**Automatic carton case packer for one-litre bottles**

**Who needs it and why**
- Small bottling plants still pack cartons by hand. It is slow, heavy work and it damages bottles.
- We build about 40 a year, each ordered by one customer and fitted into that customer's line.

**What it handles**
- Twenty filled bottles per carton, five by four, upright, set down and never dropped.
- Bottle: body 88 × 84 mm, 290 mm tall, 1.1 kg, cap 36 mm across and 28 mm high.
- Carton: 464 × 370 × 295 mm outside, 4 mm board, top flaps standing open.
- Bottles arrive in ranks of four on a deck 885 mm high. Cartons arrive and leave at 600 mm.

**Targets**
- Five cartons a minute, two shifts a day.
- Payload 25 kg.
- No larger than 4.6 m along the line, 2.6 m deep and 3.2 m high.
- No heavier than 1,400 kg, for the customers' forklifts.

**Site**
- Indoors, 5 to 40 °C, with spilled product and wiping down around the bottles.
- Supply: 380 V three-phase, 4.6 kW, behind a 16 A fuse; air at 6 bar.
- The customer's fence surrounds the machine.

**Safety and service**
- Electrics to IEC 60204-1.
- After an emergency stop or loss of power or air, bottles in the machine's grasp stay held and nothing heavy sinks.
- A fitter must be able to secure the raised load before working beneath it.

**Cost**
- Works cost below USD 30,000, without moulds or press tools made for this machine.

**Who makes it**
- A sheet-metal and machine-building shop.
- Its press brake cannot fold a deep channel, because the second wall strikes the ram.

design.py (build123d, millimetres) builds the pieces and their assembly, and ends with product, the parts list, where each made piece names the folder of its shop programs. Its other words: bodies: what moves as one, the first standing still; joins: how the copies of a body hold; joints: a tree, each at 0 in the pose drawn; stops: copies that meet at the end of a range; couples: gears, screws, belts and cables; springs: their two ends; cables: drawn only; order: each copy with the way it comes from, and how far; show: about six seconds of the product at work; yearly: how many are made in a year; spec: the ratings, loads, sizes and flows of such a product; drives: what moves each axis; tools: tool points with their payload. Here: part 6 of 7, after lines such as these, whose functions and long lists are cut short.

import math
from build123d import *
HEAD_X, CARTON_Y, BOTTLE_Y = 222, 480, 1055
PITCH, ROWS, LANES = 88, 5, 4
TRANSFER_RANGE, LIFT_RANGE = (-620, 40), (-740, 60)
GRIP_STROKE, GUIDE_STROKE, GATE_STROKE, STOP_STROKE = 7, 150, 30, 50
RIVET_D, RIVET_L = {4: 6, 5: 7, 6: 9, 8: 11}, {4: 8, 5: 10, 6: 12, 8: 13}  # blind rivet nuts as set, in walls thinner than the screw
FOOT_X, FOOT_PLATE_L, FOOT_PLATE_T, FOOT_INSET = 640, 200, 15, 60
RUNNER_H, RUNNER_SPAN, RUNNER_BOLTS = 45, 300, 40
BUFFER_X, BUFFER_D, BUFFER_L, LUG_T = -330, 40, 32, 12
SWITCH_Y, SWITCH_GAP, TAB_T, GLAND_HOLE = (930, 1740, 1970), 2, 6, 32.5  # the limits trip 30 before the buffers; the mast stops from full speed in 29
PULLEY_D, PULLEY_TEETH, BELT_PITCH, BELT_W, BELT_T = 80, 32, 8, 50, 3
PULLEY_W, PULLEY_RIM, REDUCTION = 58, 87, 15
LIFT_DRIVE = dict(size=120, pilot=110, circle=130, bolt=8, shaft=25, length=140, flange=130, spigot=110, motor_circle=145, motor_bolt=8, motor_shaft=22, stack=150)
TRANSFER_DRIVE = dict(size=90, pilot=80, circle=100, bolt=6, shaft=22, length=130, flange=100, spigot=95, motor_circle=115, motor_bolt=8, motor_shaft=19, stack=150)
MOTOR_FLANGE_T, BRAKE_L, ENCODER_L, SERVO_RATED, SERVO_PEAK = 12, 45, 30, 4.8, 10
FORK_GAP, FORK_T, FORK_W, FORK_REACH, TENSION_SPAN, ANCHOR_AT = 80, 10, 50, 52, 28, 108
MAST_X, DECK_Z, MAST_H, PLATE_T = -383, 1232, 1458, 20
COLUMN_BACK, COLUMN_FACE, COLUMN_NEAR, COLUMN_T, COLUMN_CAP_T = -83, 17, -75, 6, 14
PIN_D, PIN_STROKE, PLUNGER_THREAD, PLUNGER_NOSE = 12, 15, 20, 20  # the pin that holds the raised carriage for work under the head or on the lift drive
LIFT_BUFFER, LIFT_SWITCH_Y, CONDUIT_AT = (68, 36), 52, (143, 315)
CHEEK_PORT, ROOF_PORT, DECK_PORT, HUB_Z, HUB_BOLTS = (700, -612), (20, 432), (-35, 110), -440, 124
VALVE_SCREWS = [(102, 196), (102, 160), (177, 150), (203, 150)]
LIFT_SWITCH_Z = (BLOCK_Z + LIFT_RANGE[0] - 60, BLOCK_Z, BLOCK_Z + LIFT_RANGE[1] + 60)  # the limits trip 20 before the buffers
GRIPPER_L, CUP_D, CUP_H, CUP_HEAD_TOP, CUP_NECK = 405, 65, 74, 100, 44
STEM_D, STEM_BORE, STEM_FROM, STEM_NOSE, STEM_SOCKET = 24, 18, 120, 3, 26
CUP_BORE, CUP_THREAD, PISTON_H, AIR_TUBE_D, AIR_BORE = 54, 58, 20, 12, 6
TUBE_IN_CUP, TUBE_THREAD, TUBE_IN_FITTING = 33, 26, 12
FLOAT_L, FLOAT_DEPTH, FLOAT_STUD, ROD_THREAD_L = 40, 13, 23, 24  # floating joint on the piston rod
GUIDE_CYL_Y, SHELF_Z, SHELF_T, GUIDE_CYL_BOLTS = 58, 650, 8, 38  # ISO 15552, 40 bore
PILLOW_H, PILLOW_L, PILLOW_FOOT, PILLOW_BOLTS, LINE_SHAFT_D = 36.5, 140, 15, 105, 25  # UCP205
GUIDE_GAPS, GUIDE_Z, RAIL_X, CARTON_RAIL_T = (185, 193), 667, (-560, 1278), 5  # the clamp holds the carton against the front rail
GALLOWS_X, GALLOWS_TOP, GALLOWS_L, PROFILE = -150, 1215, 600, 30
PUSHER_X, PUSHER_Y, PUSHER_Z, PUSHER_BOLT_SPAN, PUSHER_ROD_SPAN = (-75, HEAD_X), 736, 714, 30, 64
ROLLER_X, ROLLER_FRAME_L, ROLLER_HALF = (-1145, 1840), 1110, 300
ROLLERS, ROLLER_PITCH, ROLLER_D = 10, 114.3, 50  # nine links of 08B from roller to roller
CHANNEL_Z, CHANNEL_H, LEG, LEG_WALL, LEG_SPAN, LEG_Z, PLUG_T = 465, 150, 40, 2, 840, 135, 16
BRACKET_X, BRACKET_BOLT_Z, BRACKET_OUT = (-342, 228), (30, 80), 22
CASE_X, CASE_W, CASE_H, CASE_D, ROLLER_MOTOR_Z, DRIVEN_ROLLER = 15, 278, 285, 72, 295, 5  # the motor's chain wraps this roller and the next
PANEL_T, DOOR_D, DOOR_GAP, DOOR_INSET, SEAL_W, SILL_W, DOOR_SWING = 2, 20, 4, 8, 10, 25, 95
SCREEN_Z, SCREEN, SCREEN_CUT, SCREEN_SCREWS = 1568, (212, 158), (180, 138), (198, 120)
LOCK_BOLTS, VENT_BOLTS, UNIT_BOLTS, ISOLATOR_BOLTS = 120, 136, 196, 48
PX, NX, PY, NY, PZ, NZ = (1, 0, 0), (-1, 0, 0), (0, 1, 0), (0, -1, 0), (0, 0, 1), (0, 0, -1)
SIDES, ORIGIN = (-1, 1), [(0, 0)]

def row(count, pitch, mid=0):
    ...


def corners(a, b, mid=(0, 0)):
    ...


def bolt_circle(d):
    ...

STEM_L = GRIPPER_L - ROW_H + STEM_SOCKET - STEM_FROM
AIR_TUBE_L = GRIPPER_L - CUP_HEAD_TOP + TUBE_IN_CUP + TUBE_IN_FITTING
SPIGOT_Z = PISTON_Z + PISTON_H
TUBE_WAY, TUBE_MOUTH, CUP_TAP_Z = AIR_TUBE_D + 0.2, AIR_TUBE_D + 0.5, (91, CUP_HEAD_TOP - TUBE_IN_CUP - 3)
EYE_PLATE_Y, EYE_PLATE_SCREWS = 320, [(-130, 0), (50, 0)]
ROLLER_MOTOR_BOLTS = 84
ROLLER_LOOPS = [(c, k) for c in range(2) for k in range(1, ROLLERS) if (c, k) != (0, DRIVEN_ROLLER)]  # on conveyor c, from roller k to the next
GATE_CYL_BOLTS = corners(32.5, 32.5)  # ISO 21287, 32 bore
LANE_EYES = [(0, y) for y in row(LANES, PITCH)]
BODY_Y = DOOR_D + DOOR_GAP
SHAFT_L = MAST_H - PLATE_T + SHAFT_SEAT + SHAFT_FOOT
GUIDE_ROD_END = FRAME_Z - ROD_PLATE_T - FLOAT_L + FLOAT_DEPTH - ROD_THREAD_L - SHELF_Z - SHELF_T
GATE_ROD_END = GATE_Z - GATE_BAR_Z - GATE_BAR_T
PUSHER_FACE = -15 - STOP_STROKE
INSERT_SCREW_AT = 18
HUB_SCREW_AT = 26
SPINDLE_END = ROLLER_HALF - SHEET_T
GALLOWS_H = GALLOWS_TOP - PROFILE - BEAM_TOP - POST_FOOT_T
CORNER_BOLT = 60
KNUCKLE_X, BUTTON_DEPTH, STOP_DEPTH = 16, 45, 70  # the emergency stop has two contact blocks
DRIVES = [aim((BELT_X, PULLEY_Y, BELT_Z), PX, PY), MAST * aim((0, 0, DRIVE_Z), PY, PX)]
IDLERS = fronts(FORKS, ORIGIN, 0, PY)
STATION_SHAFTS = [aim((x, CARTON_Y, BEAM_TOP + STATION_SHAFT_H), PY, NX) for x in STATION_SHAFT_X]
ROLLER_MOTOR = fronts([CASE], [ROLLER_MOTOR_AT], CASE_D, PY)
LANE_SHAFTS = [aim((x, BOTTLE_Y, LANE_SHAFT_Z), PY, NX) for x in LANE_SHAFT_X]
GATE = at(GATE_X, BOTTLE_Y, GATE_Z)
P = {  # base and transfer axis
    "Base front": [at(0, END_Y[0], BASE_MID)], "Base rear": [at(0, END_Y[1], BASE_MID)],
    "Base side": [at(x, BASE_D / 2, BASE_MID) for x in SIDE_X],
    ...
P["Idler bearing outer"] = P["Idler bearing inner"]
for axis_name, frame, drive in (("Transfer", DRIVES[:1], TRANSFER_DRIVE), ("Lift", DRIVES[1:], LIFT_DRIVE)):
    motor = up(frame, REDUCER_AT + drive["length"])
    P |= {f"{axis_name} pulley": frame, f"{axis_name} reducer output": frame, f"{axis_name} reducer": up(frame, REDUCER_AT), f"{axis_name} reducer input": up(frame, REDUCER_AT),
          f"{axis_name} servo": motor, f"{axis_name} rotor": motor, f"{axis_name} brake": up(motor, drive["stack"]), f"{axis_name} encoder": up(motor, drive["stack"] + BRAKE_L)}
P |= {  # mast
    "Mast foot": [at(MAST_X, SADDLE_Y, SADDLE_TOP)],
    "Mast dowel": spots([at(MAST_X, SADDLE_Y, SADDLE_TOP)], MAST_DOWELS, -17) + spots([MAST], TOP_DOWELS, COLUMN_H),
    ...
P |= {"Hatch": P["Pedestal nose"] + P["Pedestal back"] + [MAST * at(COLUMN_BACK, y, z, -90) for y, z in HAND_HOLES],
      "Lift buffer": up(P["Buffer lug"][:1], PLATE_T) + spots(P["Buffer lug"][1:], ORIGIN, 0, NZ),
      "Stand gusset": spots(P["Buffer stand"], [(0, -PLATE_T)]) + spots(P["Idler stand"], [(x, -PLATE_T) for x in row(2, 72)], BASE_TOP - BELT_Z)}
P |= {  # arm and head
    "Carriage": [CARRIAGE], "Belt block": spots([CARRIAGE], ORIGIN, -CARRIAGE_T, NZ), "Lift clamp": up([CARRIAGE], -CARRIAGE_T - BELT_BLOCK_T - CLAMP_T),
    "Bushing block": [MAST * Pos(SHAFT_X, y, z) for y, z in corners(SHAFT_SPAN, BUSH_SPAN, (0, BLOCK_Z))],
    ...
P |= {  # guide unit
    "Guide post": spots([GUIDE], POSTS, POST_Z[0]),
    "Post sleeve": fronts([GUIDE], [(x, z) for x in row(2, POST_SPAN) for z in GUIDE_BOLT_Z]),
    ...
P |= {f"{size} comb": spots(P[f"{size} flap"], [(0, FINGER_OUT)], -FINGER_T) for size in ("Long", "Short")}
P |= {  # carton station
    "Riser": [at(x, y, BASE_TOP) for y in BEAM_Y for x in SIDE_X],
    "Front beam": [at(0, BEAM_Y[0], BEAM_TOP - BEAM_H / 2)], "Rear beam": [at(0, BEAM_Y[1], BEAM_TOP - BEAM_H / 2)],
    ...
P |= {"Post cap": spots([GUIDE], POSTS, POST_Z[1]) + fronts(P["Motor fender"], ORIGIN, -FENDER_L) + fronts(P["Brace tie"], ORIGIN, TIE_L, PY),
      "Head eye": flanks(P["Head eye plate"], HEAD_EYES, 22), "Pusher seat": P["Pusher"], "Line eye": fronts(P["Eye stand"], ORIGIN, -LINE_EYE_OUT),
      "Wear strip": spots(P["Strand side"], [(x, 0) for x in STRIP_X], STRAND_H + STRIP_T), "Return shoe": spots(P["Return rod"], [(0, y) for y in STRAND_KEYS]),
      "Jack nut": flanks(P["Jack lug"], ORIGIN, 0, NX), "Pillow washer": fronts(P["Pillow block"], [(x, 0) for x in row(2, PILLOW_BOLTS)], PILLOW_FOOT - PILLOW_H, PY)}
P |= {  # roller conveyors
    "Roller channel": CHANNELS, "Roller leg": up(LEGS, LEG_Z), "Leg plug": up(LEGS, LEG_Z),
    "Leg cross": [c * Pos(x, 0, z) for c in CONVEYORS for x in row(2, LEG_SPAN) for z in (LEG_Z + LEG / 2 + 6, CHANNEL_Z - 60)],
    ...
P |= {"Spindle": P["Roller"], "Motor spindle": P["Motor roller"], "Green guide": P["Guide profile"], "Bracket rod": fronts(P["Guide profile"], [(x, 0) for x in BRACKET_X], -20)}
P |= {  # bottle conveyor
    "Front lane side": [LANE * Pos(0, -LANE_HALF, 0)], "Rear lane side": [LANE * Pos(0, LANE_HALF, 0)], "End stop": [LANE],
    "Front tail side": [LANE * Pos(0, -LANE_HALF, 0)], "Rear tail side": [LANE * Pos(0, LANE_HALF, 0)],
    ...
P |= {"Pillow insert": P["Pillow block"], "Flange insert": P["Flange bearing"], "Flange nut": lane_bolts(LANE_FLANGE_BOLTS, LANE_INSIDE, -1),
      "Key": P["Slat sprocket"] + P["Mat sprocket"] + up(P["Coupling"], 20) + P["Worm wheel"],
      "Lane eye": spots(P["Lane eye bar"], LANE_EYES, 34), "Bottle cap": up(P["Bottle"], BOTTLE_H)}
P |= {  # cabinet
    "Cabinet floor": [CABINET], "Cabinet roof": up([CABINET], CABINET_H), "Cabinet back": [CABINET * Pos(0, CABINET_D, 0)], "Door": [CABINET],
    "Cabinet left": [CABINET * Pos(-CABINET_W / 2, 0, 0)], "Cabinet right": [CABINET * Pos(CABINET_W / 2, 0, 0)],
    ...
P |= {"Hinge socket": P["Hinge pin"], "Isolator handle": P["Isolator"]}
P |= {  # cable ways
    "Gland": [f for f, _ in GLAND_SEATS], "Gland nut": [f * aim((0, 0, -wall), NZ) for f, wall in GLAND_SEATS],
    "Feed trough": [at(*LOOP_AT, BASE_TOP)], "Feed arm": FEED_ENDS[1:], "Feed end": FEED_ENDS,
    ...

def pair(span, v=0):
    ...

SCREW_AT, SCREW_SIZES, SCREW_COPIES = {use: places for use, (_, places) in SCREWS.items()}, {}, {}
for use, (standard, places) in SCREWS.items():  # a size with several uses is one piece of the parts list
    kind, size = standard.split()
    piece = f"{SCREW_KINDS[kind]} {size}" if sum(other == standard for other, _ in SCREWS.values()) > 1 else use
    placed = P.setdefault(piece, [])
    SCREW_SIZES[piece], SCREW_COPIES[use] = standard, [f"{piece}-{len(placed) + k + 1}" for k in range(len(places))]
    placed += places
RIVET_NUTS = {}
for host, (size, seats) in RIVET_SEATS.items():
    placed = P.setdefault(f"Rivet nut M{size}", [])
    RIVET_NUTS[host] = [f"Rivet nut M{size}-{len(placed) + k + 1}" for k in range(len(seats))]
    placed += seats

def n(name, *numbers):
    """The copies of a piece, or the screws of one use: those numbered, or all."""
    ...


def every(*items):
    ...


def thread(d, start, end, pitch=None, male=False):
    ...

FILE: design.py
def threads(d, points, axis, a, b, pitch=None, male=False):
    k = "XYZ".index(axis)
    return [thread(d, (*p[:k], a, *p[k:]), (*p[:k], b, *p[k:]), pitch, male) for p in points]


def stud(d, a, b, pitch=None):
    return threads(d, ORIGIN, "Z", a, b, pitch, True)


def bought(name, finish, material, grams, cut=(), **more):
    return {"bought": name, "finish": finish, "material": material, "grams": grams, **({"threads": list(cut)} if cut else {}), **more}


BLUE, YELLOW, SKY, GREEN, DARK_GREEN = "#4f8bd6 paint", "#f7d51d paint", "#2aa6e0 paint", "#35b573 plastic", "#1d4a4a plastic"
BLACK, GREY, BRIGHT, STEEL, ALUMINIUM = "black plastic", "#b9bbb8 plastic", "stainless steel", "steel", "aluminium"
S235, SS304, AL6061, POM, C45 = "mild steel S235", "stainless steel 304", "aluminium 6061-T6", "acetal (POM)", "steel C45"
MADE = {
    (S235, BLUE): ["Base front", "Base rear", "Base side", "Base cross", "Base cap", "Rail bearer", "Outrigger", "Foot plate", "Rail pad", "Buffer stand", "Switch tab", "Loop plate",
                   "Drive stand", "Idler stand", "Stand gusset", "Earth boss", "Saddle", "Fork bridge", "Fork cheek", "Conduit bracket", "Feed trough", "Feed arm", "Drive cover", "Pin lug",
                   "Door stop", "Jack lug", "Return rod", "Eye stand", "Frame sleeve", "Stop plate",
                   "Mast foot", "Gable cheek", "Rear cheek", "Pedestal belly", "Pedestal roof", "Pedestal nose",
                   "Pedestal back", "Bulkhead", "Deck plate", "Gable rim", "Column", "Column face", "Column cap", "Top plate", "Buffer lug", "Cover lug", "Front brace", "Rear brace",
                   "Brace tie", "Carriage", "Arm flange", "Arm", "Arm back", "Arm rib", "Arm pad", "Guide post", "Post sleeve", "Post cap", "Post gusset", "Guide plate", "Guide lug", "Cylinder shelf",
                   "Rod plate", "Frame top", "Frame bar", "Frame side", "Frame cap", "Riser", "Front beam", "Rear beam", "Backing bar", "Beam cap", "Station tie", "Motor stool",
                   "Motor seat", "Motor fender", "Pusher post", "Pusher seat", "Roller channel", "Roller leg", "Leg plug", "Leg cross", "Stretcher", "Chain case", "Board standoff"],
    ("steel DC01", BLUE): ["Hatch", "Hood", "Hood skirt", "Chain cover", "Cabinet floor", "Cabinet roof", "Cabinet back", "Cabinet left", "Cabinet right", "Cabinet sill", "Door"],
    ("steel DC01", YELLOW): ["Yellow cover"],
    ("galvanised steel DX51D", "zinc steel"): ["Mounting board"],
    (C45, "zinc steel"): ["Idler axle", "Rod socket", "Transfer clamp", "Lift clamp"],
    (SS304, BRIGHT): ["Idler spacer", "Bearing spacer", "Trough", "Arm plate", "Door plate", "Stem", "Air tube", "Long flap", "Short flap", "Strand side", "Strand tie", "Station drive shaft",
                      "Front tail side", "Rear tail side", "Splice strip", "Portal register",
                      "Station tail shaft", "Carton rail", "Rail stem", "Rail post", "Post foot", "Gallows foot", "Head eye plate", "Front lane side", "Rear lane side",
                      "End stop", "Return bar", "Lane tie", "Torque pin", "Lane drive shaft", "Lane tail shaft", "Trestle top", "Trestle sole", "Short leg", "Long leg", "Foot bar", "Foot boss",
                      "Bridge post", "Hanger rod", "Side guide", "Lane divider", "Ear collar", "Portal post", "Portal cap", "Gate beam", "Hanger arm", "Lane eye tab", "Lane eye bar"],
    (AL6061, ALUMINIUM): ["Idler", "Clamp seat", "Belt block", "Trough rib", "Head post", "Top bar", "Top cross bar", "Head upright", "Side bar",
                          "Cross bar", "Row bar", "Bed spacer", "Bed bearer", "Gate bar", "Stop finger"],
    ("stainless spring steel 301", BRIGHT): ["Long comb", "Short comb"],
    (AL6061, "blue anodised aluminium"): ["Manifold"],
    (POM, DARK_GREEN): ["Cup", "Cup head"],
    (POM, "white plastic"): ["Piston", "Stem bush"],
    ("HDPE", GREEN): ["Wear strip", "Wear bed"],
    ("rubber", "black rubber"): ["Clamp pad", "Gate pad"],
}
PLANNED_THREADS = {
    "Row bar": threads(STEM_D, [(x, 0) for x in row(ROWS, PITCH)], "Z", 0, STEM_SOCKET - STEM_NOSE, 1.5),
    "Foot boss": threads(16, ORIGIN, "Z", 0, -PLUG_T), "Foot plate": threads(24, ORIGIN, "Z", 0, -FOOT_PLATE_T), "Switch tab": threads(12, ORIGIN, "X", TAB_T, 0, 1),
    "Column face": threads(12, [(LIFT_SWITCH_Y, z) for z in LIFT_SWITCH_Z], "X", -COLUMN_T, 0, 1),
    "Stem": stud(STEM_D, STEM_L - STEM_NOSE, STEM_L - STEM_SOCKET - 2, 1.5),
    "Air tube": stud(AIR_TUBE_D, 0, TUBE_THREAD + 1, 1) + stud(AIR_TUBE_D, AIR_TUBE_L, AIR_TUBE_L - TUBE_IN_FITTING - 1, 1),
    "Cup head": threads(AIR_TUBE_D, ORIGIN, "Z", *CUP_TAP_Z, 1) + stud(CUP_THREAD, SPIGOT_Z + 4, CUP_H - 3, 1.5),
    "Cup": threads(CUP_THREAD, ORIGIN, "Z", CUP_H - 3, SPIGOT_Z + 2, 1.5),
    "Pin lug": threads(PLUNGER_THREAD, ORIGIN, "Y", LUG_T, 0, 1.5), "Eye stand": threads(12, ORIGIN, "Y", TAB_T, 0, 1), "Lane eye bar": threads(12, LANE_EYES, "Z", 0, -TAB_T, 1),
    "Fork bridge": threads(10, [(0, y) for y in row(2, TENSION_SPAN)], "Z", PLATE_T, 0),
}
PIECES = {name: {"folder": name.lower().replace(" ", "_"), "material": material, "finish": finish, **({"threads": PLANNED_THREADS[name]} if name in PLANNED_THREADS else {})}
          for (material, finish), names in MADE.items() for name in names}
PIECES["Stem spring"] = {"folder": "stem_spring", "material": SS304, "finish": BRIGHT}
PIECES |= {name: {"bought": standard} for name, standard in SCREW_SIZES.items()}
PIECES |= {name: {"bought": standard} for name, standard in {
    "Trough nut": "ISO7040 M5", "Earth nut": "ISO4032 M6", "Machine nut": "ISO4032 M24", "Leg nut": "ISO4032 M16", "Axle nut": "ISO7040 M12",
    "Tension nut": "ISO4032 M10", "Flange nut": "ISO7040 M14", "Jack nut": "ISO4032 M8", "Pillow washer": "ISO7089 M10", "Foot nut": "ISO4032 M16", "Piston nut": "ISO4035 M12x1.25",
    "Mast dowel": "ISO2338 10x30", "Idler bearing inner": "BEARING 6004", "Idler bearing outer": "BEARING 6004",
    "Piston seal": "ORING 48x3", "Cup seal": "ORING 54x2", "Tube seal": "ORING 12x2"}.items()}

PIECES |= {f"Rivet nut M{d}": bought(f"knurled blind rivet nut M{d} with flush head", BRIGHT, SS304, grams, threads(d, ORIGIN, "Z", d - RIVET_L[d], -RIVET_L[d]))
           for d, grams in ((4, 1), (5, 1.5), (6, 3), (8, 4.5))}
for axis_name, drive, (housing, stator, rotor, holder) in (("Transfer", TRANSFER_DRIVE, (2600, 3400, 1700, 1000)), ("Lift", LIFT_DRIVE, (5600, 5000, 1800, 1400))):
    # the mast's inertia, seen through the reducer, is five times that of the transfer rotor
    motor = f"AC servo motor, frame {drive['flange']}, 380 V 1500 W {SERVO_RATED} Nm 3000 rpm with 10 Nm spring-applied brake and multi-turn absolute encoder"
    gearing = f"planetary reducer size {drive['size']}, {REDUCTION}:1, keyed output and clamp hub input"
    PIECES |= {
        f"{axis_name} pulley": bought(f"timing pulley 32-8M-50, keyed bore {drive['shaft']}", STEEL, C45, 1900),
        f"{axis_name} belt": bought("open-ended polyurethane timing belt 8M-50 with steel cords", "black rubber", "TPU", 900),
        f"{axis_name} reducer": bought(gearing, ALUMINIUM, C45, housing, threads(drive["bolt"], bolt_circle(drive["circle"]), "Z", 0, 18)
                                       + threads(drive["motor_bolt"], bolt_circle(drive["motor_circle"]), "Z", drive["length"], drive["length"] - 18)),
        f"{axis_name} reducer output": bought(gearing, STEEL, C45, 1000, threads(8, ORIGIN, "Z", 2 - PULLEY_W / 2, 26 - PULLEY_W / 2)),
        f"{axis_name} reducer input": bought(gearing, STEEL, C45, 400),
        f"{axis_name} servo": bought(motor, "black paint", AL6061, stator), f"{axis_name} rotor": bought(motor, STEEL, C45, rotor),
        f"{axis_name} brake": bought(motor, "black paint", C45, holder), f"{axis_name} encoder": bought(motor, "#a02020 plastic", "PA6-GF30", 200),
        f"{axis_name} switch": bought("inductive proximity switch M12, 24 V, 4 mm on all metals", "nickel", "brass C360", 30, stud(12, 0, -45, 1)),
        f"{axis_name} buffer": bought("urethane buffer 40 x 32 with M8 stud", "#d9a520 plastic", "TPU", 55, stud(8, 0, -10)),
    }
MACHINE_FOOT, ROUND_FOOT, CASTOR = "cast levelling foot 150 x 150, M24", "levelling foot 105, M16", "swivel castor 100 with brake, M16 stem"
LINEAR_GUIDE, PILLOW, FLANGED = "profile rail guide HGR30 x 1120 with HGH30CA ball blocks", "pillow block ball bearing UCP205", "flanged ball bearing UCFL205"
GUIDE_CYLINDER = "pneumatic cylinder ISO 15552 40 x 150 with pilot check valves and reed switches"
GATE_CYLINDER, PUSHER = "compact pneumatic cylinder ISO 21287 32 x 30", "guided pneumatic cylinder 25 x 50"
STATION_GEARMOTOR, WORM_GEARMOTOR = "foot-mounted gear motor 380 V 370 W, 45:1", "hollow-shaft worm gear motor size 63, 380 V 750 W, 40:1"
ROLLER_GEARMOTOR = "flanged gear motor 380 V 180 W, 10:1"
ROLLER, MOTOR_ROLLER = "conveyor roller 50 x 594 with ball bearings and two 08B sprockets", "motor roller 50 x 594, 24 V 40 W, with two 08B sprockets"
TOUCH_PANEL, BUTTON, TOWER_LIGHT, HINGE = "touch panel 7 inch, 24 V 7 W", "22 mm panel switch with contact or lamp block, 24 V", "tower light 24 V 3 W", "weld-on lift-off hinge 80"
LOCK, PLUNGER = "keyed quarter-turn cabinet lock with swing handle", "indexing plunger M20 x 1.5 with rest position, hardened pin 12"
CAPPED_PROFILE = "slotted aluminium profile 30 x 30 with slot nuts and end cap"
EMERGENCY_STOP = "22 mm latching emergency stop switch with two positive-opening contacts, 24 V"
STOP_STATION = "latching emergency stop switch in its box, two positive-opening contacts, 24 V"
AMPLIFIER = bought("servo drive 380 V 1500 W with safe torque off, brake output and separate logic supply", BLACK, "PC-ABS V0", 2200)
PHOTO_EYE = bought("photo eye M12 with background suppression, 24 V", "black paint", "brass C360", 30, stud(12, 0, -45, 1))
HUB_THREAD, INSERT_THREAD = threads(6, [(0, HUB_SCREW_AT)], "X", 25, LINE_SHAFT_D / 2), threads(6, [(0, INSERT_SCREW_AT)], "Y", 17, LINE_SHAFT_D / 2)
SPINDLE_THREADS = [thread(8, (0, s * SPINDLE_END, 0), (0, s * (SPINDLE_END - 18), 0)) for s in SIDES]
VENT_THREADS = threads(4, corners(VENT_BOLTS, VENT_BOLTS), "Z", 0, 9)
PIECES |= {
    "Machine pad": bought(MACHINE_FOOT, BLUE, "cast iron", 4200), "Machine stud": bought(MACHINE_FOOT, "blackened steel", C45, 520, stud(24, 150, 42)),
    "Round foot": bought(ROUND_FOOT, BLACK, "PA6-GF30", 190), "Foot stud": bought(ROUND_FOOT, BRIGHT, SS304, 290, stud(16, 195, 52)),
    "Castor": bought(CASTOR, "zinc steel", S235, 520, stud(16, LEG_Z - PLUG_T + 25, LEG_Z - PLUG_T)), "Castor wheel": bought(CASTOR, "#3a2620 plastic", "PA6", 240),
    "Profile rail": bought(LINEAR_GUIDE, STEEL, "bearing steel 100Cr6", 5000),
    "Runner block": bought(LINEAR_GUIDE, STEEL, "bearing steel 100Cr6", 880, threads(8, corners(RUNNER_BOLTS, RUNNER_BOLTS), "Z", RUNNER_H, RUNNER_H - 12)),
    "Lift shaft": bought("hardened chromed linear shaft 40 g6 x 1454, end tapped M12", "chrome", "hardened shaft steel", 14300, threads(12, ORIGIN, "Z", SHAFT_L, SHAFT_L - 30)),
    "Bushing block": bought("linear ball bushing block SCE40 with self-aligning segment bushing 40 x 62 x 80, C 13.7 kN, and wipers", ALUMINIUM, AL6061, 1590),
    "Lock plunger": bought(PLUNGER, "blackened steel", C45, 110, stud(PLUNGER_THREAD, 0, -PLUNGER_NOSE, 1.5)), "Lock pin": bought(PLUNGER, BLACK, "alloy steel 42CrMo4", 75),
    "Axle washer": bought("large washer ISO 7093, 13 x 37 x 3", "zinc steel", S235, 22),
    "Feed end": bought("end link of energy chain 25 x 38, radius 150, 15 links of 56", BLACK, "PA6-GF30", 40),
    "End washer": bought("shaft end washer 34 x 8.4 x 3", "zinc steel", C45, 20),
    "Cable chain": bought("cable drag chain 20 x 30 with end links", BLACK, "PA6", 500),
    "Grip valve": bought("bistable 3/2 solenoid valve 24 V 2 W with check valve and 4 bar regulator", GREY, AL6061, 700, threads(4, VALVE_SCREWS, "Y", 0, 10)),
    "Grommet": bought("rubber grommet 40 x 32", "black rubber", "rubber", 6),
    "Inlet fitting": bought("push-in fitting M12 x 1 for 12 mm hose, with sealing ring", "nickel", "brass C360", 25, stud(12, 0, -10, 1)),
    "Port fitting": bought("push-in fitting M5 for 6 mm tube, with sealing ring", "nickel", "brass C360", 8, stud(5, 0, -6)),
    "Gallery plug": bought("sealing plug DIN 908 M24 x 1.5 with bonded seal", "zinc steel", S235, 50, stud(24, 0, -11, 1.5)),
    "Stem fitting": bought("female push-in fitting M12 x 1 for 6 mm tube, with face seal", "nickel", "brass C360", 25, threads(AIR_TUBE_D, ORIGIN, "Z", 0, TUBE_IN_FITTING, 1)),
    "Grip sleeve": bought("bottle gripper sleeve 50 x 39 x 28, 50 Shore A", "#c8a050 rubber", "rubber NBR", 24),
    "Guide bushing": bought("flanged linear ball bushing LMF20UU", STEEL, "bearing steel 100Cr6", 180),
    "Guide rod": bought("hardened chromed linear shaft 20 x 350", "chrome", "hardened shaft steel", 860),
    "Guide cylinder": bought(GUIDE_CYLINDER, ALUMINIUM, AL6061, 1100, threads(6, corners(GUIDE_CYL_BOLTS, GUIDE_CYL_BOLTS), "Z", 0, 16)),
    "Guide piston": bought(GUIDE_CYLINDER, "chrome", C45, 520, stud(12, GUIDE_ROD_END + ROD_THREAD_L, GUIDE_ROD_END, 1.25)),
    "Floating joint": bought("floating joint for piston rods M12 x 1.25", "zinc steel", C45, 160, stud(12, FLOAT_STUD, 0, 1.25) + threads(12, ORIGIN, "Z", -FLOAT_L, FLOAT_DEPTH - FLOAT_L, 1.25)),
    "Gate cylinder": bought(GATE_CYLINDER, ALUMINIUM, AL6061, 260, threads(6, GATE_CYL_BOLTS, "Z", 0, 16)),
    "Gate piston": bought(GATE_CYLINDER, "chrome", C45, 80, stud(10, GATE_ROD_END + 19, GATE_ROD_END, 1.25)),
    "Gate bush": bought("flanged sintered bronze bush 16 x 20 x 25", "bronze", "sintered bronze", 25),
    "Gate rod": bought("ground stainless linear shaft 16 x 220 with M8 end", "chrome", "stainless steel 420", 350, stud(8, -16, 0)),
    "Pusher": bought(PUSHER, ALUMINIUM, AL6061, 900), "Pusher ram": bought(PUSHER, STEEL, C45, 600, threads(6, pair(PUSHER_BOLT_SPAN), "Y", PUSHER_FACE, PUSHER_FACE + 10)),
    "Valve island": bought("valve island with four 5/3 solenoid valves, centre exhausted, 24 V 6 W", GREY, AL6061, 900),
    "Dump valve": bought("soft-start and quick-exhaust solenoid valve G3/8, 24 V 3 W", GREY, AL6061, 550),
    "Air set": bought("filter regulator G1/2 with lockable shut-off, gauge and pressure switch", GREY, AL6061, 1100),
    "Pillow block": bought(PILLOW, "#20302c paint", "cast iron", 600), "Pillow insert": bought(PILLOW, STEEL, "bearing steel 100Cr6", 190, INSERT_THREAD),
    "Flange bearing": bought(FLANGED, "#20302c paint", "cast iron", 440), "Flange insert": bought(FLANGED, STEEL, "bearing steel 100Cr6", 190, INSERT_THREAD),
    "Key": bought("parallel key DIN 6885 A 8 x 7 x 28", STEEL, C45, 11),
    "Slat sprocket": bought("sprocket for 820 slat chain, 31 teeth, keyed bore 25", BLACK, "PA6", 700, HUB_THREAD),
    "Return shoe": bought("clip-on return shoe for 114 mm slat chain, 20 mm square bar", BLACK, "HDPE", 180),
    "Mat sprocket": bought("modular belt sprocket 16 teeth, keyed bore 25", "white plastic", POM, 400, HUB_THREAD),
    "Slat chain": bought("acetal slat top chain 820-K450, 100 links", "#c4c4bc plastic", POM, 4000), "Mat chain": bought("acetal modular mat chain 25.4 x 381", "#5a564e plastic", POM, 12000),
    "Coupling": bought("jaw coupling 66 x 70, keyed bores 22 and 25", "black paint", "cast iron", 900, threads(6, [(0, s * HUB_SCREW_AT) for s in SIDES], "X", 28, 11)),
    "Station motor": bought(STATION_GEARMOTOR, SKY, "aluminium A380", 11000), "Station motor shaft": bought(STATION_GEARMOTOR, STEEL, C45, 1400),
    "Worm motor": bought(WORM_GEARMOTOR, "#4a565c paint", "aluminium A380", 14500), "Worm wheel": bought(WORM_GEARMOTOR, STEEL, C45, 2000),
    "Roller motor": bought(ROLLER_GEARMOTOR, "#23262e paint", "aluminium A380", 5200, threads(8, corners(ROLLER_MOTOR_BOLTS, ROLLER_MOTOR_BOLTS), "Z", 0, 18)),
    "Roller motor shaft": bought(ROLLER_GEARMOTOR, STEEL, C45, 500),
    "Pinion": bought("chain sprocket 08B 12 teeth, keyed bore 15", STEEL, C45, 150, threads(6, [(0, -12)], "X", 16, 7.5)),
    "Roller": bought(ROLLER, "zinc steel", S235, 1250), "Spindle": bought(ROLLER, STEEL, S235, 520, SPINDLE_THREADS),
    "Motor roller": bought(MOTOR_ROLLER, "zinc steel", S235, 1500), "Motor spindle": bought(MOTOR_ROLLER, STEEL, S235, 1400, SPINDLE_THREADS),
    "Roller chain": bought("roller chain 08B, 30 links", "blackened steel", C45, 260), "Drive chain": bought("roller chain 08B, 66 links", "blackened steel", C45, 580),
    "Guide bracket": bought("adjustable side guide bracket", BLACK, "PA6-GF30", 240, threads(8, [(0, -BRACKET_OUT)], "Z", GUIDE_Z - CHANNEL_Z + 22, GUIDE_Z - CHANNEL_Z + 6)),
    "Star knob": bought("star knob 46, M8 x 20", BLACK, "PA6", 40, stud(8, 0, 20)), "Bracket rod": bought("side guide rod 12 x 150 with M8 end", BRIGHT, SS304, 135, stud(8, -10, 0)),
    "Guide profile": bought("conveyor side guide profile 70 x 15 with slot nuts", ALUMINIUM, AL6061, 1000, threads(8, [(x, 0) for x in BRACKET_X], "Y", -20, -7)), "Green guide": bought("clip-on wear strip 80", GREEN, "HDPE", 500),
    "Cross clamp": bought("cross clamp for 12 mm rods", BLACK, "PA6-GF30", 45), "Side clamp": bought("side-mounted rod clamp 12", BLACK, "PA6-GF30", 55),
    "Gallows post": bought("slotted aluminium profile 30 x 30 with slot nuts, ends tapped", ALUMINIUM, "aluminium 6063-T6", 650, threads(8, ORIGIN, "Z", 0, 25)
                           + threads(8, ORIGIN, "Z", GALLOWS_H, GALLOWS_H - 25) + threads(5, [(0, GALLOWS_H - CORNER_BOLT)], "Y", 12, 4)),
    "Gallows arm": bought(CAPPED_PROFILE, ALUMINIUM, "aluminium 6063-T6", 540, threads(5, [(0, PROFILE / 2 + CORNER_BOLT)], "Z", -12, 0)
                          + threads(5, [(EYE_PLATE_Y + y, z) for y, z in EYE_PLATE_SCREWS], "X", 12, 0)),
    "Profile cap": bought(CAPPED_PROFILE, BLACK, "PA6", 4), "Corner bracket": bought("profile corner bracket 80 x 80", "black paint", "aluminium A380", 80),
    "Carton eye": bought("photo eye with plain 12 mm barrel, 24 V", "black paint", "brass C360", 30), "Head eye": PHOTO_EYE, "Lane eye": PHOTO_EYE, "Line eye": PHOTO_EYE,
    "Earth lug": bought("earth ring terminal M6", "tin", "copper", 6),
    "Sensor nut": bought("lock nut M12 x 1", "nickel", "brass C360", 4, threads(12, ORIGIN, "Z", 0, 4, 1)),
    "Sensor hub": bought("M12 distribution box with four sockets, 24 V", "#e0a020 plastic", "PA6", 130, threads(4, pair(HUB_BOLTS), "Z", 0, 10)),
    "Junction box": bought("sensor junction box with terminals, 24 V", "#ddd6c0 plastic", "ABS", 220),
    "Base duct": bought("slotted trunking 40 x 45", "#8d9096 plastic", "PVC", 110), "Duct lid": bought("clip-on trunking lid 40", "#8d9096 plastic", "PVC", 50),
    "Hinge pin": bought(HINGE, BLUE, S235, 70), "Hinge socket": bought(HINGE, BLUE, S235, 50),
    "Door lock": bought(LOCK, "chrome", "zinc", 180, threads(4, [(0, y) for y in row(2, LOCK_BOLTS)], "Z", 0, 8)),
    "Lock handle": bought(LOCK, "chrome", "zinc", 100, threads(6, ORIGIN, "Z", -BODY_Y - PANEL_T - 3.5, -12)),
    "Door seal": bought("self-adhesive EPDM foam strip 10 x 6", "black rubber", "foam", 50),
    "Lock cam": bought("lock cam 32", "zinc steel", S235, 30),
    "Touch panel": bought(TOUCH_PANEL, "#4a4c58 plastic", "ABS", 800, threads(4, corners(*SCREEN_SCREWS), "Z", 0, 8)), "Touch glass": bought(TOUCH_PANEL, "#b4bcbc plastic", "glass", 80),
    "Button body": bought(BUTTON, "chrome", "zinc", 60, stud(22, 0, -16, 1)), "Button nut": bought("ring nut M22 x 1", BLACK, "PA6", 3, threads(22, ORIGIN, "Z", 0, 6, 1)),
    "Pilot lens": bought(BUTTON, "#30323c plastic", "PC", 5), "Selector knob": bought(BUTTON, BLACK, "PA6", 6), "Green button": bought(BUTTON, "#15905a plastic", "PC", 5),
    "Amber button": bought(BUTTON, "#e07030 plastic", "PC", 5), "Red button": bought(BUTTON, "#d82848 plastic", "PC", 5),
    "Stop body": bought(EMERGENCY_STOP, "chrome", "zinc", 80, stud(22, 0, -16, 1)), "Stop mushroom": bought(EMERGENCY_STOP, "#b01828 plastic", "PC", 20),
    "Stop box": bought(STOP_STATION, "#f5d020 plastic", "PC", 180), "Box mushroom": bought(STOP_STATION, "#b01828 plastic", "PC", 20),
    "Tower pole": bought(TOWER_LIGHT, "white plastic", "ABS", 500, stud(22, 0, -14, 1)), "Green lens": bought(TOWER_LIGHT, "#1f9a70 plastic", "PC", 60),
    "Amber lens": bought(TOWER_LIGHT, "#f5d848 plastic", "PC", 60), "Red lens": bought(TOWER_LIGHT, "#f04870 plastic", "PC", 60),
    "Filter fan": bought("filter fan 24 V 5 W", GREY, "ABS", 450, VENT_THREADS), "Exhaust filter": bought("exhaust filter 150", GREY, "ABS", 150, VENT_THREADS),
    "Gland": bought("cable gland M32 with multi-hole seal", BLACK, "PA6", 30, stud(32, 0, -15, 1.5)), "Gland nut": bought("gland nut M32", BLACK, "PA6", 5, threads(32, ORIGIN, "Z", 0, 7, 1.5)),
    "DIN rail": bought("DIN rail 35 x 7.5", "zinc steel", S235, 230), "Wiring duct": bought("slotted wiring duct 80 x 80", GREY, "PVC", 400),
    "Network switch": bought("Ethernet switch 24 V 3 W, rail clip", BLACK, "PC-ABS V0", 250), "Controller": bought("programmable controller 24 V 12 W, 16 inputs, rail clip", GREY, "PC-ABS V0", 650),
    "IO module": bought("Ethernet module of 8 inputs and 8 outputs with two bus ports, 24 V 2 W, rail clip", GREY, "PC-ABS V0", 180),
    "Safety relay": bought("two-channel safety relay 24 V 3 W with monitored reset, instant and delayed contacts, rail clip", "#c02020 plastic", "PC-ABS V0", 420),
    "Isolator": bought("main isolator switch 380 V 25 A", GREY, "PC-ABS V0", 250, threads(4, corners(ISOLATOR_BOLTS, ISOLATOR_BOLTS), "Z", -PANEL_T, -PANEL_T - 12)),
    "Isolator handle": bought("main isolator switch 380 V 25 A", "#c02020 plastic", "PA6", 70),
    "Breaker": bought("circuit breaker 380 V 10 A, rail clip", "white plastic", "PC-ABS V0", 340),
    "Contactor": bought("contactor 380 V 18 A, coil 24 V, rail clip", "#50545a plastic", "PC-ABS V0", 480), "Power supply": bought("power supply 380 V to 24 V 10 A, rail clip", ALUMINIUM, "PC-ABS V0", 950),
    "Terminal strip": bought("terminal strip of 36 ways with earth and fuse terminals, rail clip", GREY, "PA6 V0", 500),
    "Lift amplifier": AMPLIFIER, "Transfer amplifier": AMPLIFIER,
    "Braking resistor": bought("braking resistor 50 ohm", ALUMINIUM, AL6061, 700), "Inverter": bought("frequency inverter 380 V 750 W", "#50545a plastic", "PC-ABS V0", 1200),
    "Bottle": bought("1 litre bottle with cap", "#f6f2e6 plastic", "HDPE", 1080, prop=True), "Bottle cap": bought("1 litre bottle with cap", "#8c7460 plastic", "PP", 5, prop=True),
    "Carton": bought("slotted carton 464 x 370 x 295", "#d09a60 paint", "card", 700, prop=True),
}

# ---- Bodies and joints
ROLLER_COPIES, SPINDLE_COPIES = every("Roller", "Motor roller"), every("Spindle", "Motor spindle")
MAST_WELDMENT = ["Mast foot", "Gable cheek", "Rear cheek", "Pedestal belly", "Pedestal roof", "Pedestal nose", "Pedestal back", "Bulkhead", "Deck plate", "Gable rim", "Column",
                 "Column face", "Column cap", "Buffer lug", "Cover lug", "Front brace", "Rear brace", "Brace tie", "Post cap-4", "Conduit bracket", "Feed arm", "Pin lug"]
BUTTON_CAPS = ["Pilot lens-1", "Pilot lens-2", "Selector knob-1", "Green button-1", "Amber button-1", "Selector knob-2", *n("Green button")[1:], *n("Red button"), "Stop mushroom-1"]
BUTTON_BODIES = every("Button body", "Stop body")
GRIPS = [f"grip {k + 1}" for k in range(ROWS * LANES)]
BODIES = {
    "frame": [],  # the braked castors, the star knobs, the isolator's handle and the door's buttons have no joints of their own
    "mast": every(*MAST_WELDMENT, "Saddle", "Runner block", "Runner screw", "Mast bolt", "Mast dowel", "Clamp seat", "Transfer clamp", "Transfer clamp screw", "Top plate",
                  "Top plate screw", "Shaft screw", "Lift shaft", "Hatch", "Hatch screw", "Yellow cover", "Cover screw", "Trough", "Trough rib", "Cable chain", "Trough screw",
                  "Rib screw", "Trough nut", "Lift belt", "Lift switch", "Lift buffer", "Lift reducer", "Lift servo", "Lift brake", "Lift encoder", "Lift reducer screw", "Lift servo screw",
                  "Drive cover", "Drive cover screw", "Gable screw", "Lock plunger", "Feed end-2", n("Feed screw", 3, 4),
                  "Sensor hub", "Hub bolt", n("Gland", 8, 9, 10), n("Gland nut", 8, 9, 10), n("Sensor nut", 1, 2, 3), RIVET_NUTS["Front brace"], RIVET_NUTS["Rear brace"],
                  "Fork bridge-2", "Idler axle-2", "Axle washer-2", "Axle nut-2", "Bearing spacer-2", *[n(name, 3, 4) for name in ("Fork cheek", "Idler spacer", "Idler bearing inner", "Tension screw", "Tension nut")]),
    # each cup can also give way 20 upward against its stem's spring if it lands on a fallen bottle; here it rides with the arm
    "arm": every("Carriage", "Belt block", "Lift clamp", "Lift clamp screw", "Bushing block", "Bushing screw", "Arm flange", "Arm", "Arm back", "Arm rib", "Arm pad", "Arm bolt", "Hood",
                 "Hood skirt", "Hood screw", "Hose screw", "Arm plate", "Grip valve", "Valve screw", "Grommet", "Head post", "Head bolt", "Top bar", "Top cross bar", "Head upright", "Side bar",
                 "Cross bar", "Row bar", "Top bar screw", "Upright screw", "Side bar screw", "Row bolt", "Manifold", "Manifold screw", "Inlet fitting", "Gallery plug",
                 "Port fitting", "Stem", "Air tube", "Stem fitting", "Stem bush", "Stem spring", "Cup", "Cup head", "Cup seal", "Tube seal", "Grip sleeve", "Gland-11", "Gland nut-11"),
    "door": every("Door", "Hinge socket", "Door plate", "Door lock", "Door screw", "Touch panel", "Touch glass", BUTTON_BODIES, n("Button nut")[:-1], BUTTON_CAPS,
                  "Earth boss-3", "Earth lug-3", n("Earth screw", 3)),
    "lock": every("Lock handle", "Lock cam", "Cam screw"), "service pin": every("Lock pin"),
    "guide frame": every("Frame top", "Frame bar", "Frame side", "Frame cap", "Rod plate", "Rod socket", "Guide rod", "Guide piston", "Piston nut", "Long flap", "Short flap", "Flap screw",
                         "Long comb", "Short comb", "Frame sleeve", "Socket bolt", "Floating joint"),
    "gate": every("Gate piston", "Gate rod", "Gate bar", "Gate pad"),
    "carton stop": every("Pusher ram-1", "Stop finger", "Finger screw"), "carton clamp": every("Pusher ram-2", "Clamp pad"),
    "carton drive": every("Station drive shaft", "Coupling", "Station motor shaft", n("Key", 1, 2, 11), n("Hub screw", 1, 2, 11, 12),
                          *[n(name, 1, 2) for name in ("Slat sprocket", "Pillow insert", "Insert screw")]),
    "carton tail": every("Station tail shaft", *[n(name, 3, 4) for name in ("Slat sprocket", "Pillow insert", "Insert screw", "Key", "Hub screw")]),
    "bottle drive": every("Lane drive shaft", "Worm wheel", n("Mat sprocket", 1, 2, 3), n("Key", 5, 6, 7, 12), n("Hub screw", 5, 6, 7), n("Flange insert", 1, 2), n("Insert screw", 5, 6)),
    "bottle tail": every("Lane tail shaft", n("Mat sprocket", 4, 5, 6), n("Key", 8, 9, 10), n("Hub screw", 8, 9, 10), n("Flange insert", 3, 4), n("Insert screw", 7, 8)),
    "outfeed drive": every("Roller motor shaft", "Pinion", "Pinion screw"),
    **{f"roller {k + 1}": [copy] for k, copy in enumerate(ROLLER_COPIES)},
    **{grip: [f"Piston-{k + 1}", f"Piston seal-{k + 1}"] for k, grip in enumerate(GRIPS)},
}


def point(place, x=0, y=0, z=0):
    return [round(v, 3) for v in (place * Pos(x, y, z)).position]


def slide(name, on, moves, place, axis, travel):
    return {"name": name, "type": "slide", "on": on, "moves": moves, "at": point(place), "axis": axis, "range": list(travel)}


def hinge(name, on, place, axis):
    return {"name": name, "type": "hinge", "on": on, "moves": name, "at": point(place), "axis": axis}


JOINTS = [
    slide("transfer", "frame", "mast", P["Runner block"][0], PY, TRANSFER_RANGE),
    # no catch ties the lift to the transfer; the controller lets it all the way down only over the carton
    slide("lift", "mast", "arm", P["Bushing block"][0], PZ, LIFT_RANGE) | {"after": {"transfer": CARTON_Y - BOTTLE_Y}},
    hinge("door", "frame", P["Hinge pin"][0] * Pos(KNUCKLE_X, 0, 0), PZ) | {"range": [0, DOOR_SWING], "after": {"lock": 90}, "lifts_off": True, "holds_by": ["Lock cam-1", "Cabinet left-1"]},
    hinge("lock", "door", P["Door lock"][0], NY) | {"range": [0, 90], "holds_by": ["Door lock-1", "Lock handle-1"]},
    slide("service pin", "mast", "service pin", P["Lock pin"][0], NY, (0, PIN_STROKE)) | {"holds_by": ["Lock plunger-1", "Lock pin-1"]},
    slide("guide", "frame", "guide frame", P["Guide piston"][0], PZ, (0, GUIDE_STROKE)), slide("gate", "frame", "gate", GATE, NZ, (0, GATE_STROKE)),
    slide("carton stop", "frame", "carton stop", P["Pusher ram"][0], PY, (0, STOP_STROKE)), slide("carton clamp", "frame", "carton clamp", P["Pusher ram"][1], PY, (0, STOP_STROKE)),
    hinge("carton drive", "frame", STATION_SHAFTS[0], NY), hinge("carton tail", "frame", STATION_SHAFTS[1], NY),
    hinge("bottle drive", "frame", LANE_SHAFTS[0], NY), hinge("bottle tail", "frame", LANE_SHAFTS[1], NY), hinge("outfeed drive", "frame", ROLLER_MOTOR[0], NY),
    *[hinge(f"roller {k + 1}", "frame", place, NY) for k, place in enumerate(P["Roller"] + P["Motor roller"])],
    *[slide(grip, "arm", grip, place, NZ, (0, GRIP_STROKE)) for grip, place in zip(GRIPS, P["Piston"])],
]
COUPLES = [
    {"follows": "carton tail", "drive": "carton drive", "between": ["Slat sprocket-3", "Slat sprocket-1"], "belt": "Slat chain-1"},
    {"follows": "bottle tail", "drive": "bottle drive", "between": ["Mat sprocket-5", "Mat sprocket-2"], "belt": "Mat chain-1"},
    *[{"follows": f"roller {k}", "drive": "outfeed drive", "between": [f"Roller-{k}", "Pinion-1"], "belt": "Drive chain-1"} for k in (DRIVEN_ROLLER, DRIVEN_ROLLER + 1)],
]
for rollers in (range(DRIVEN_ROLLER, 0, -1), range(DRIVEN_ROLLER + 1, ROLLERS + 1), range(2 * ROLLERS, ROLLERS, -1)):
    COUPLES += [{"follows": f"roller {b}", "drive": f"roller {a}", "between": [ROLLER_COPIES[b - 1], ROLLER_COPIES[a - 1]],
                 "belt": n("Roller chain")[ROLLER_LOOPS.index(divmod(min(a, b), ROLLERS))]} for a, b in zip(rollers, rollers[1:])]
DEGREES_PER_MM = 360 / (PULLEY_TEETH * BELT_PITCH)
for k, (axis_name, carrier, way) in enumerate((("Transfer", "frame", PX), ("Lift", "mast", NY))):
    joint = axis_name.lower()
    BODIES |= {f"{joint} pulley": every(f"{axis_name} pulley", f"{axis_name} reducer output", f"End washer-{k + 1}", n("Pulley screw", k + 1)),
               f"{joint} rotor": every(f"{axis_name} rotor", f"{axis_name} reducer input"), f"{joint} idler": every(f"Idler-{k + 1}", n("Idler bearing outer", 2 * k + 1, 2 * k + 2))}
    JOINTS += [hinge(f"{joint} pulley", carrier, DRIVES[k], way), hinge(f"{joint} rotor", carrier, P[f"{axis_name} rotor"][0], way), hinge(f"{joint} idler", carrier, IDLERS[k], way)]
    COUPLES += [{"follows": f"{joint} pulley", "drive": joint, "ratio": DEGREES_PER_MM, "between": [f"{axis_name} pulley-1", f"{axis_name} clamp-1"], "belt": f"{axis_name} belt-1"},
                {"follows": f"{joint} idler", "drive": f"{joint} pulley", "between": [f"Idler-{k + 1}", f"{axis_name} pulley-1"], "belt": f"{axis_name} belt-1"},
                {"follows": f"{joint} rotor", "drive": f"{joint} pulley", "ratio": REDUCTION, "between": [f"{axis_name} reducer input-1", f"{axis_name} reducer output-1"], "unit": True}]


def belt_force(motor_torque):
    """Newtons at the belt, with 95 % through the reducer."""
    return round(0.95 * motor_torque * REDUCTION * 2000 * math.pi / (PULLEY_TEETH * BELT_PITCH))


def cylinder(joint, by, bore, bar, speed):
    force = round(math.pi / 4 * bore ** 2 * bar / 10)
    return {"joint": joint, "by": by, "rated": force, "peak": force, "speed": speed}


AXES = [
    {"joint": "transfer", "by": ["Transfer servo-1", "Transfer rotor-1"], "rated": belt_force(SERVO_RATED), "peak": belt_force(SERVO_PEAK), "speed": 700, "brake": True},
    {"joint": "lift", "by": ["Lift servo-1", "Lift rotor-1"], "rated": belt_force(SERVO_RATED), "peak": belt_force(SERVO_PEAK), "speed": 800, "brake": True},
    cylinder("guide", ["Guide cylinder-1", "Guide piston-1"], 40, 6, 300), cylinder("gate", ["Gate cylinder-1", "Gate piston-1"], 32, 6, 200),
    cylinder("carton stop", ["Pusher-1", "Pusher ram-1"], 25, 6, 250), cylinder("carton clamp", ["Pusher-2", "Pusher ram-2"], 25, 6, 250),
    {"joint": "carton drive", "by": ["Station motor-1", "Station motor shaft-1"], "rated": 105, "peak": 160, "speed": 185},
    {"joint": "bottle drive", "by": ["Worm motor-1", "Worm wheel-1"], "rated": 140, "peak": 210, "speed": 210},
    {"joint": "outfeed drive", "by": ["Roller motor-1", "Roller motor shaft-1"], "rated": 11, "peak": 17, "speed": 780},
    {"joint": f"roller {2 * ROLLERS}", "by": ["Motor spindle-1", "Motor roller-1"], "rated": 2, "peak": 5, "speed": 780},
    *[cylinder(grip, [f"Cup-{k + 1}", f"Piston-{k + 1}"], CUP_BORE, 4, 25) for k, grip in enumerate(GRIPS)],
]


def join(kind, first, second):
    """Joins the first copies to the second, shared out among them in order."""
    a, b = every(first), every(second)
    return [[copy, b[k * len(b) // len(a)], kind] for k, copy in enumerate(a)]


def weld(onto, *pieces):
    """MIG fillet welds; TIG on stainless and thin sheet."""
    return [j for piece in pieces for j in join("weld", piece, onto)]


BASE_ENDS, BEAMS, CABINET_SIDES = every("Base front", "Base rear"), every("Front beam", "Rear beam"), every("Cabinet left", "Cabinet right")
PEDESTAL_WALLS = ("Mast foot", "Pedestal belly", "Pedestal roof", "Pedestal nose", "Pedestal back", "Bulkhead", "Deck plate")
JOINS = [
    *weld("Base front", "Base side", "Guide post", "Post gusset", "Motor stool", "Motor fender"), *weld("Base rear", "Base side", "Rail bearer", "Buffer stand-2", "Drive stand"),
    *weld("Base rear", "Stand gusset-2", "Earth boss-1"), *weld("Base cross", n("Stand gusset", 1, 3, 4)),
    *weld("Buffer stand", n("Stand gusset", 1, 2)), *weld("Idler stand", n("Stand gusset", 3, 4)), *weld("Fork bridge", "Fork cheek"),
    *weld(BASE_ENDS, "Base cap", "Foot plate"), *weld("Base cross", "Base side", "Rail bearer", "Buffer stand-1", "Idler stand"),
    *weld("Base cap-3", "Outrigger-2"), *weld("Base side-1", "Outrigger-1", "Door stop", n("Riser", 1, 3)),
    *weld("Base side-2", n("Riser", 2, 4)), *weld("Rail bearer", "Rail pad"), *weld("Rail bearer-2", "Switch tab", "Loop plate"),
    *weld("Guide post", n("Post cap", 1, 2), "Post sleeve", "Post gusset"), *weld("Motor fender", "Post cap-3"), *weld("Motor stool", "Motor seat"),
    *weld(BEAMS, "Riser", n("Backing bar", 1, 2, 3, 4), n("Backing bar", 5, 6), "Jack lug", "Beam cap"), *weld("Front beam", "Station tie", "Return rod"),
    *weld("Rear beam", "Station tie", "Return rod", "Pusher post", "Eye stand"), *weld("Pusher post", "Pusher seat"), *weld("Feed trough", "Base cross", "Loop plate"),
    *weld("Gable cheek", *PEDESTAL_WALLS, "Gable rim", "Feed arm"), *weld("Rear cheek", *PEDESTAL_WALLS), *weld("Deck plate", "Column", "Column face", "Gable rim", "Cover lug"),
    *weld("Column", "Column face", "Column cap", "Brace tie", "Pin lug"), *weld("Column face", "Buffer lug"),
    *weld("Pedestal roof", "Front brace", "Rear brace"), *weld("Brace tie", "Front brace", "Rear brace", "Post cap-4", "Conduit bracket"),
    *weld("Arm", "Arm flange", "Arm back", "Arm rib", "Arm pad"), *weld("Arm back", "Arm flange", "Arm rib"), *weld("Hood", "Hood skirt"),
    *weld("Guide plate", "Guide lug", "Cylinder shelf"), *weld("Frame top", "Frame bar", "Frame side"), *weld("Frame bar", "Frame cap"), *weld("Rod plate", "Frame bar"),
    *weld("Frame bar-1", "Frame side", "Frame sleeve"), *weld("Frame bar-2", "Frame side"),
    *weld("Carton rail-1", n("Rail stem", 1, 2, 3, 4)), *weld("Carton rail-2", n("Rail stem", 5, 6)), *weld("Post foot", n("Rail post", 4, 5, 6)),
    *weld("Roller channel", "Roller leg"), *weld("Roller leg", "Leg plug"), *weld(n("Roller leg", 1, 2, 5, 6), "Leg cross"), *weld(n("Roller leg", 3, 4, 7, 8), "Leg cross"),
    *weld("Stretcher", n("Leg cross", 1, 3, 5, 7)), *weld("Roller channel-1", "Chain case"), *weld(n("Roller channel", 2, 3), "Stop plate"),
    *weld("Trestle top", every("Short leg", "Long leg")), *weld("Trestle sole", "Short leg"), *weld("Foot bar", "Long leg", "Foot boss"),
    *weld("Portal post", "Portal cap", "Hanger arm"), *weld("Gate beam", "Portal post"), *weld("Portal post", "Lane eye tab"), *weld("Lane eye bar", "Lane eye tab"),
    *weld("Splice strip-1", "Front lane side", "Front tail side"), *weld("Splice strip-2", "Rear lane side", "Rear tail side"), *weld("Front lane side", "Portal register"),
    *weld("Cabinet floor", CABINET_SIDES, "Cabinet back"), *weld("Cabinet roof", CABINET_SIDES, "Cabinet back"), *weld("Cabinet back", CABINET_SIDES, "Board standoff"),
    *weld("Cabinet right", "Hinge pin"), *weld("Door", "Hinge socket", "Earth boss-3"), *weld("Cabinet floor", "Cabinet sill-1", "Earth boss-2"), *weld("Cabinet roof", "Cabinet sill-2"),
    *[j for host, nuts in RIVET_NUTS.items() for j in join("crimp", nuts, host)],
    *join("press", "Idler bearing outer", "Idler"), *join("press", "Mast dowel", every("Saddle", "Column cap")), *join("press", "Guide rod", "Rod socket"), *join("press", "Gate bush", "Gate beam"),
    *join("press", "Profile cap", "Gallows arm"),
    *join("press", BUTTON_CAPS, BUTTON_BODIES), *join("press", "Box mushroom", "Stop box"),  # the caps come clipped into their switches, and move in them
    # the pinch screws of the reducers' hubs and of the rod clamps come with them and are not drawn
    *join("clamp", "Transfer reducer input", "Transfer rotor"), *join("clamp", "Lift reducer input", "Lift rotor"),
    *join("clamp", "Side clamp", n("Rail post", 1, 2, 3)), *join("clamp", "Cross clamp", n("Rail post") + n("Rail post", 2, 3)), *join("clamp", "Cross clamp", every("Rail stem", "Carton eye")),
    *join("clamp", every("Network switch", "Controller", "IO module", "Safety relay"), "DIN rail-1"),
    *join("clamp", every("Breaker", "Contactor", "Power supply"), "DIN rail-2"), *join("clamp", "Terminal strip", "DIN rail-3"),
    *join("clamp", "Green guide", "Guide profile"), *join("clamp", "Duct lid", "Base duct"), *join("clamp", "Return shoe", "Return rod"), *join("glue", "Touch glass", "Touch panel"),
    *join("glue", "Arm plate", "Arm"), *join("glue", "Door plate", "Door"), *join("glue", "Clamp pad", "Pusher ram-2"), *join("glue", "Gate pad", "Gate bar"),
    *join("glue", every(CABINET_SIDES, "Cabinet sill"), "Door seal"),
]


# ---- Order of assembly

def put(way, travel, *items):
    """One step for each item, all from the same way."""
    return [{"put": every(item), "from": list(way), "travel": travel} for item in items]


def lead(item, *path):
    """A step whose way out, from its place, has several moves."""
    return [{"put": every(item), "path": [list(move) for move in path]}]


def fit(*items, travel=None):
    """Screws, nuts and fittings, each along its own axis."""
    steps = []
    for item in items:
        ways = {}
        for copy in every(item):
            name, _, k = copy.rpartition("-")
            ways.setdefault(tuple(round(v, 4) + 0 for v in P[name][int(k) - 1].z_axis.direction), []).append(copy)
        length = int(SCREW_SIZES[name].rpartition("x")[2]) + 2 if name in SCREW_SIZES else 25
        steps += [{"put": copies, "from": list(way), "travel": travel or length} for way, copies in ways.items()]
    return steps


def rivet(*hosts):
    return fit([copy for host in hosts for copy in RIVET_NUTS[host]], travel=15)


def threaded(*items):
    return [{"put": every(item), "in_place": "threaded"} for item in items]

def group(name, first, *steps):
    return [{"group": name, "steps": [{"put": every(first)}, *[s for part in steps for s in part]]}]


def servo_steps(name, way):
    return group(f"{name} drive", every(f"{name} reducer", f"{name} reducer output", f"{name} reducer input"),
                 put(way, 50, every(f"{name} servo", f"{name} rotor", f"{name} brake", f"{name} encoder")), fit(f"{name} servo screw"))


def idler_steps(k, way, open_side):
    back, (a, b) = [-v for v in way], (2 * k - 1, 2 * k)
    return (group(f"idler wheel {k}", f"Idler-{k}", put(back, 15, [f"Idler bearing inner-{a}", f"Idler bearing outer-{a}"]),
                  put(way, 50, f"Bearing spacer-{k}", [f"Idler bearing inner-{b}", f"Idler bearing outer-{b}"]))
            + group(f"fork {k}", f"Fork bridge-{k}", put(open_side, 30, n("Fork cheek", a, b)))
            + group(f"idler {k}", f"@fork {k}", put(open_side, 80, f"@idler wheel {k}", n("Idler spacer", a, b)), put(back, 120, f"Idler axle-{k}"), fit(f"Axle washer-{k}", f"Axle nut-{k}")))


def gripper_steps(k):
    return (group(f"piston {k}", f"Piston-{k}", put(PZ, 10, f"Piston seal-{k}"))
            + group(f"cup head {k}", f"Cup head-{k}", put(NZ, 15, f"Cup seal-{k}"), put(PZ, 6, f"Tube seal-{k}"))
            + group(f"gripper {k}", f"Cup-{k}", put(PZ, 70, f"Grip sleeve-{k}", f"@piston {k}", f"@cup head {k}", f"Air tube-{k}"), put(PZ, 320, f"Stem bush-{k}", f"Stem spring-{k}")))


def shaft_steps(shaft, wheel, wheels, keys, housing, insert, bearings, set_screws):
    steps = []
    for w, key, way in zip(wheels, keys, (NY, PY, NY)):
        steps += put(PZ, 10, f"Key-{key}") + put(way, 320, f"{wheel}-{w}") + fit(n("Hub screw", key))
    for k, way in zip(bearings, (NY, PY)):
        steps += put(way, 220, [f"{housing}-{k}", f"{insert}-{k}"])
    return group(shaft.lower(), shaft, steps, fit(n("Insert screw", *set_screws)))


def conveyor_steps(c):
    legs, rollers = range(4 * c + 1, 4 * c + 5), range(c * ROLLERS, (c + 1) * ROLLERS)
    steps = [put(NZ, 20, n("Roller leg", *legs[:2]), *["Chain case"] * (c == 0)), put(PY, 20, n("Leg cross", *legs), n("Roller leg", *legs[2:])),
             put(NZ, 60, f"Stretcher-{c + 1}", n("Leg plug", *legs)), put(PZ, 20, f"Roller channel-{2 * c + 2}"), fit(f"Stop plate-{c + 1}")]
    for k in rollers:
        steps += [put(PX, ROLLER_FRAME_L, [ROLLER_COPIES[k], SPINDLE_COPIES[k]]), fit(n("Roller bolt", c * ROLLERS + k + 1, (3 * c + 2) * ROLLERS - k))]
    steps += [threaded([copy for copy, (line, _) in zip(n("Roller chain"), ROLLER_LOOPS) if line == c]),
              fit([f"Stop box-{c + 1}", f"Box mushroom-{c + 1}"], n("Stop box screw", 2 * c + 1, 2 * c + 2))]
    if c == 0:
        steps += [put(PY, 50, every("Roller motor", "Roller motor shaft")), fit("Roller motor bolt"), put(NY, 70, "Pinion"), fit("Pinion screw"), threaded("Drive chain"), rivet("Chain case"),
                  put(NY, 80, "Chain cover"), fit("Case screw"), *[put(NZ, 30, [f"Castor-{k}", f"Castor wheel-{k}"]) for k in (1, 2)]]
    aside = []
    for k in ((1, 2), (3, 4, 5, 6))[c]:
        aside += group(f"leg foot {k}", [f"Round foot-{k}", f"Foot stud-{k}"], put(PZ, 90, f"Leg nut-{k}"))
        steps.append(put(NZ, 80, f"@leg foot {k}"))
    for k, way in ((2 * c + 1, NY), (2 * c + 2, PY)):
        both = (2 * k - 1, 2 * k)
        aside += group(f"side guide {k}", f"Guide profile-{k}", put(PX, ROLLER_FRAME_L + 10, f"Green guide-{k}"), fit(n("Bracket rod", *both)),
                       put(way, 70, n("Guide bracket", *both)), fit(n("Star knob", *both)))
        steps += [fit(RIVET_NUTS["Roller channel"][4 * k - 4:4 * k]), put(way, 150, f"@side guide {k}"), fit(n("Bracket bolt", *range(4 * k - 3, 4 * k + 1)))]
    return aside + group(f"conveyor {c + 1}", f"Roller channel-{2 * c + 1}", *steps)


def trestle_steps(k):
    feet = (2 * k - 1, 2 * k)
    return ([s for f in feet for s in group(f"foot {f}", [f"Round foot-{f + 6}", f"Foot stud-{f + 6}"], put(PZ, 140, f"Foot nut-{f}"))]
            + group(f"trestle {k}", f"Foot bar-{k}", put(PZ, 20, n("Long leg", *feet), f"Trestle top-{k + 1}"), put(NZ, 125, n("Foot boss", *feet), *[f"@foot {f}" for f in feet])))
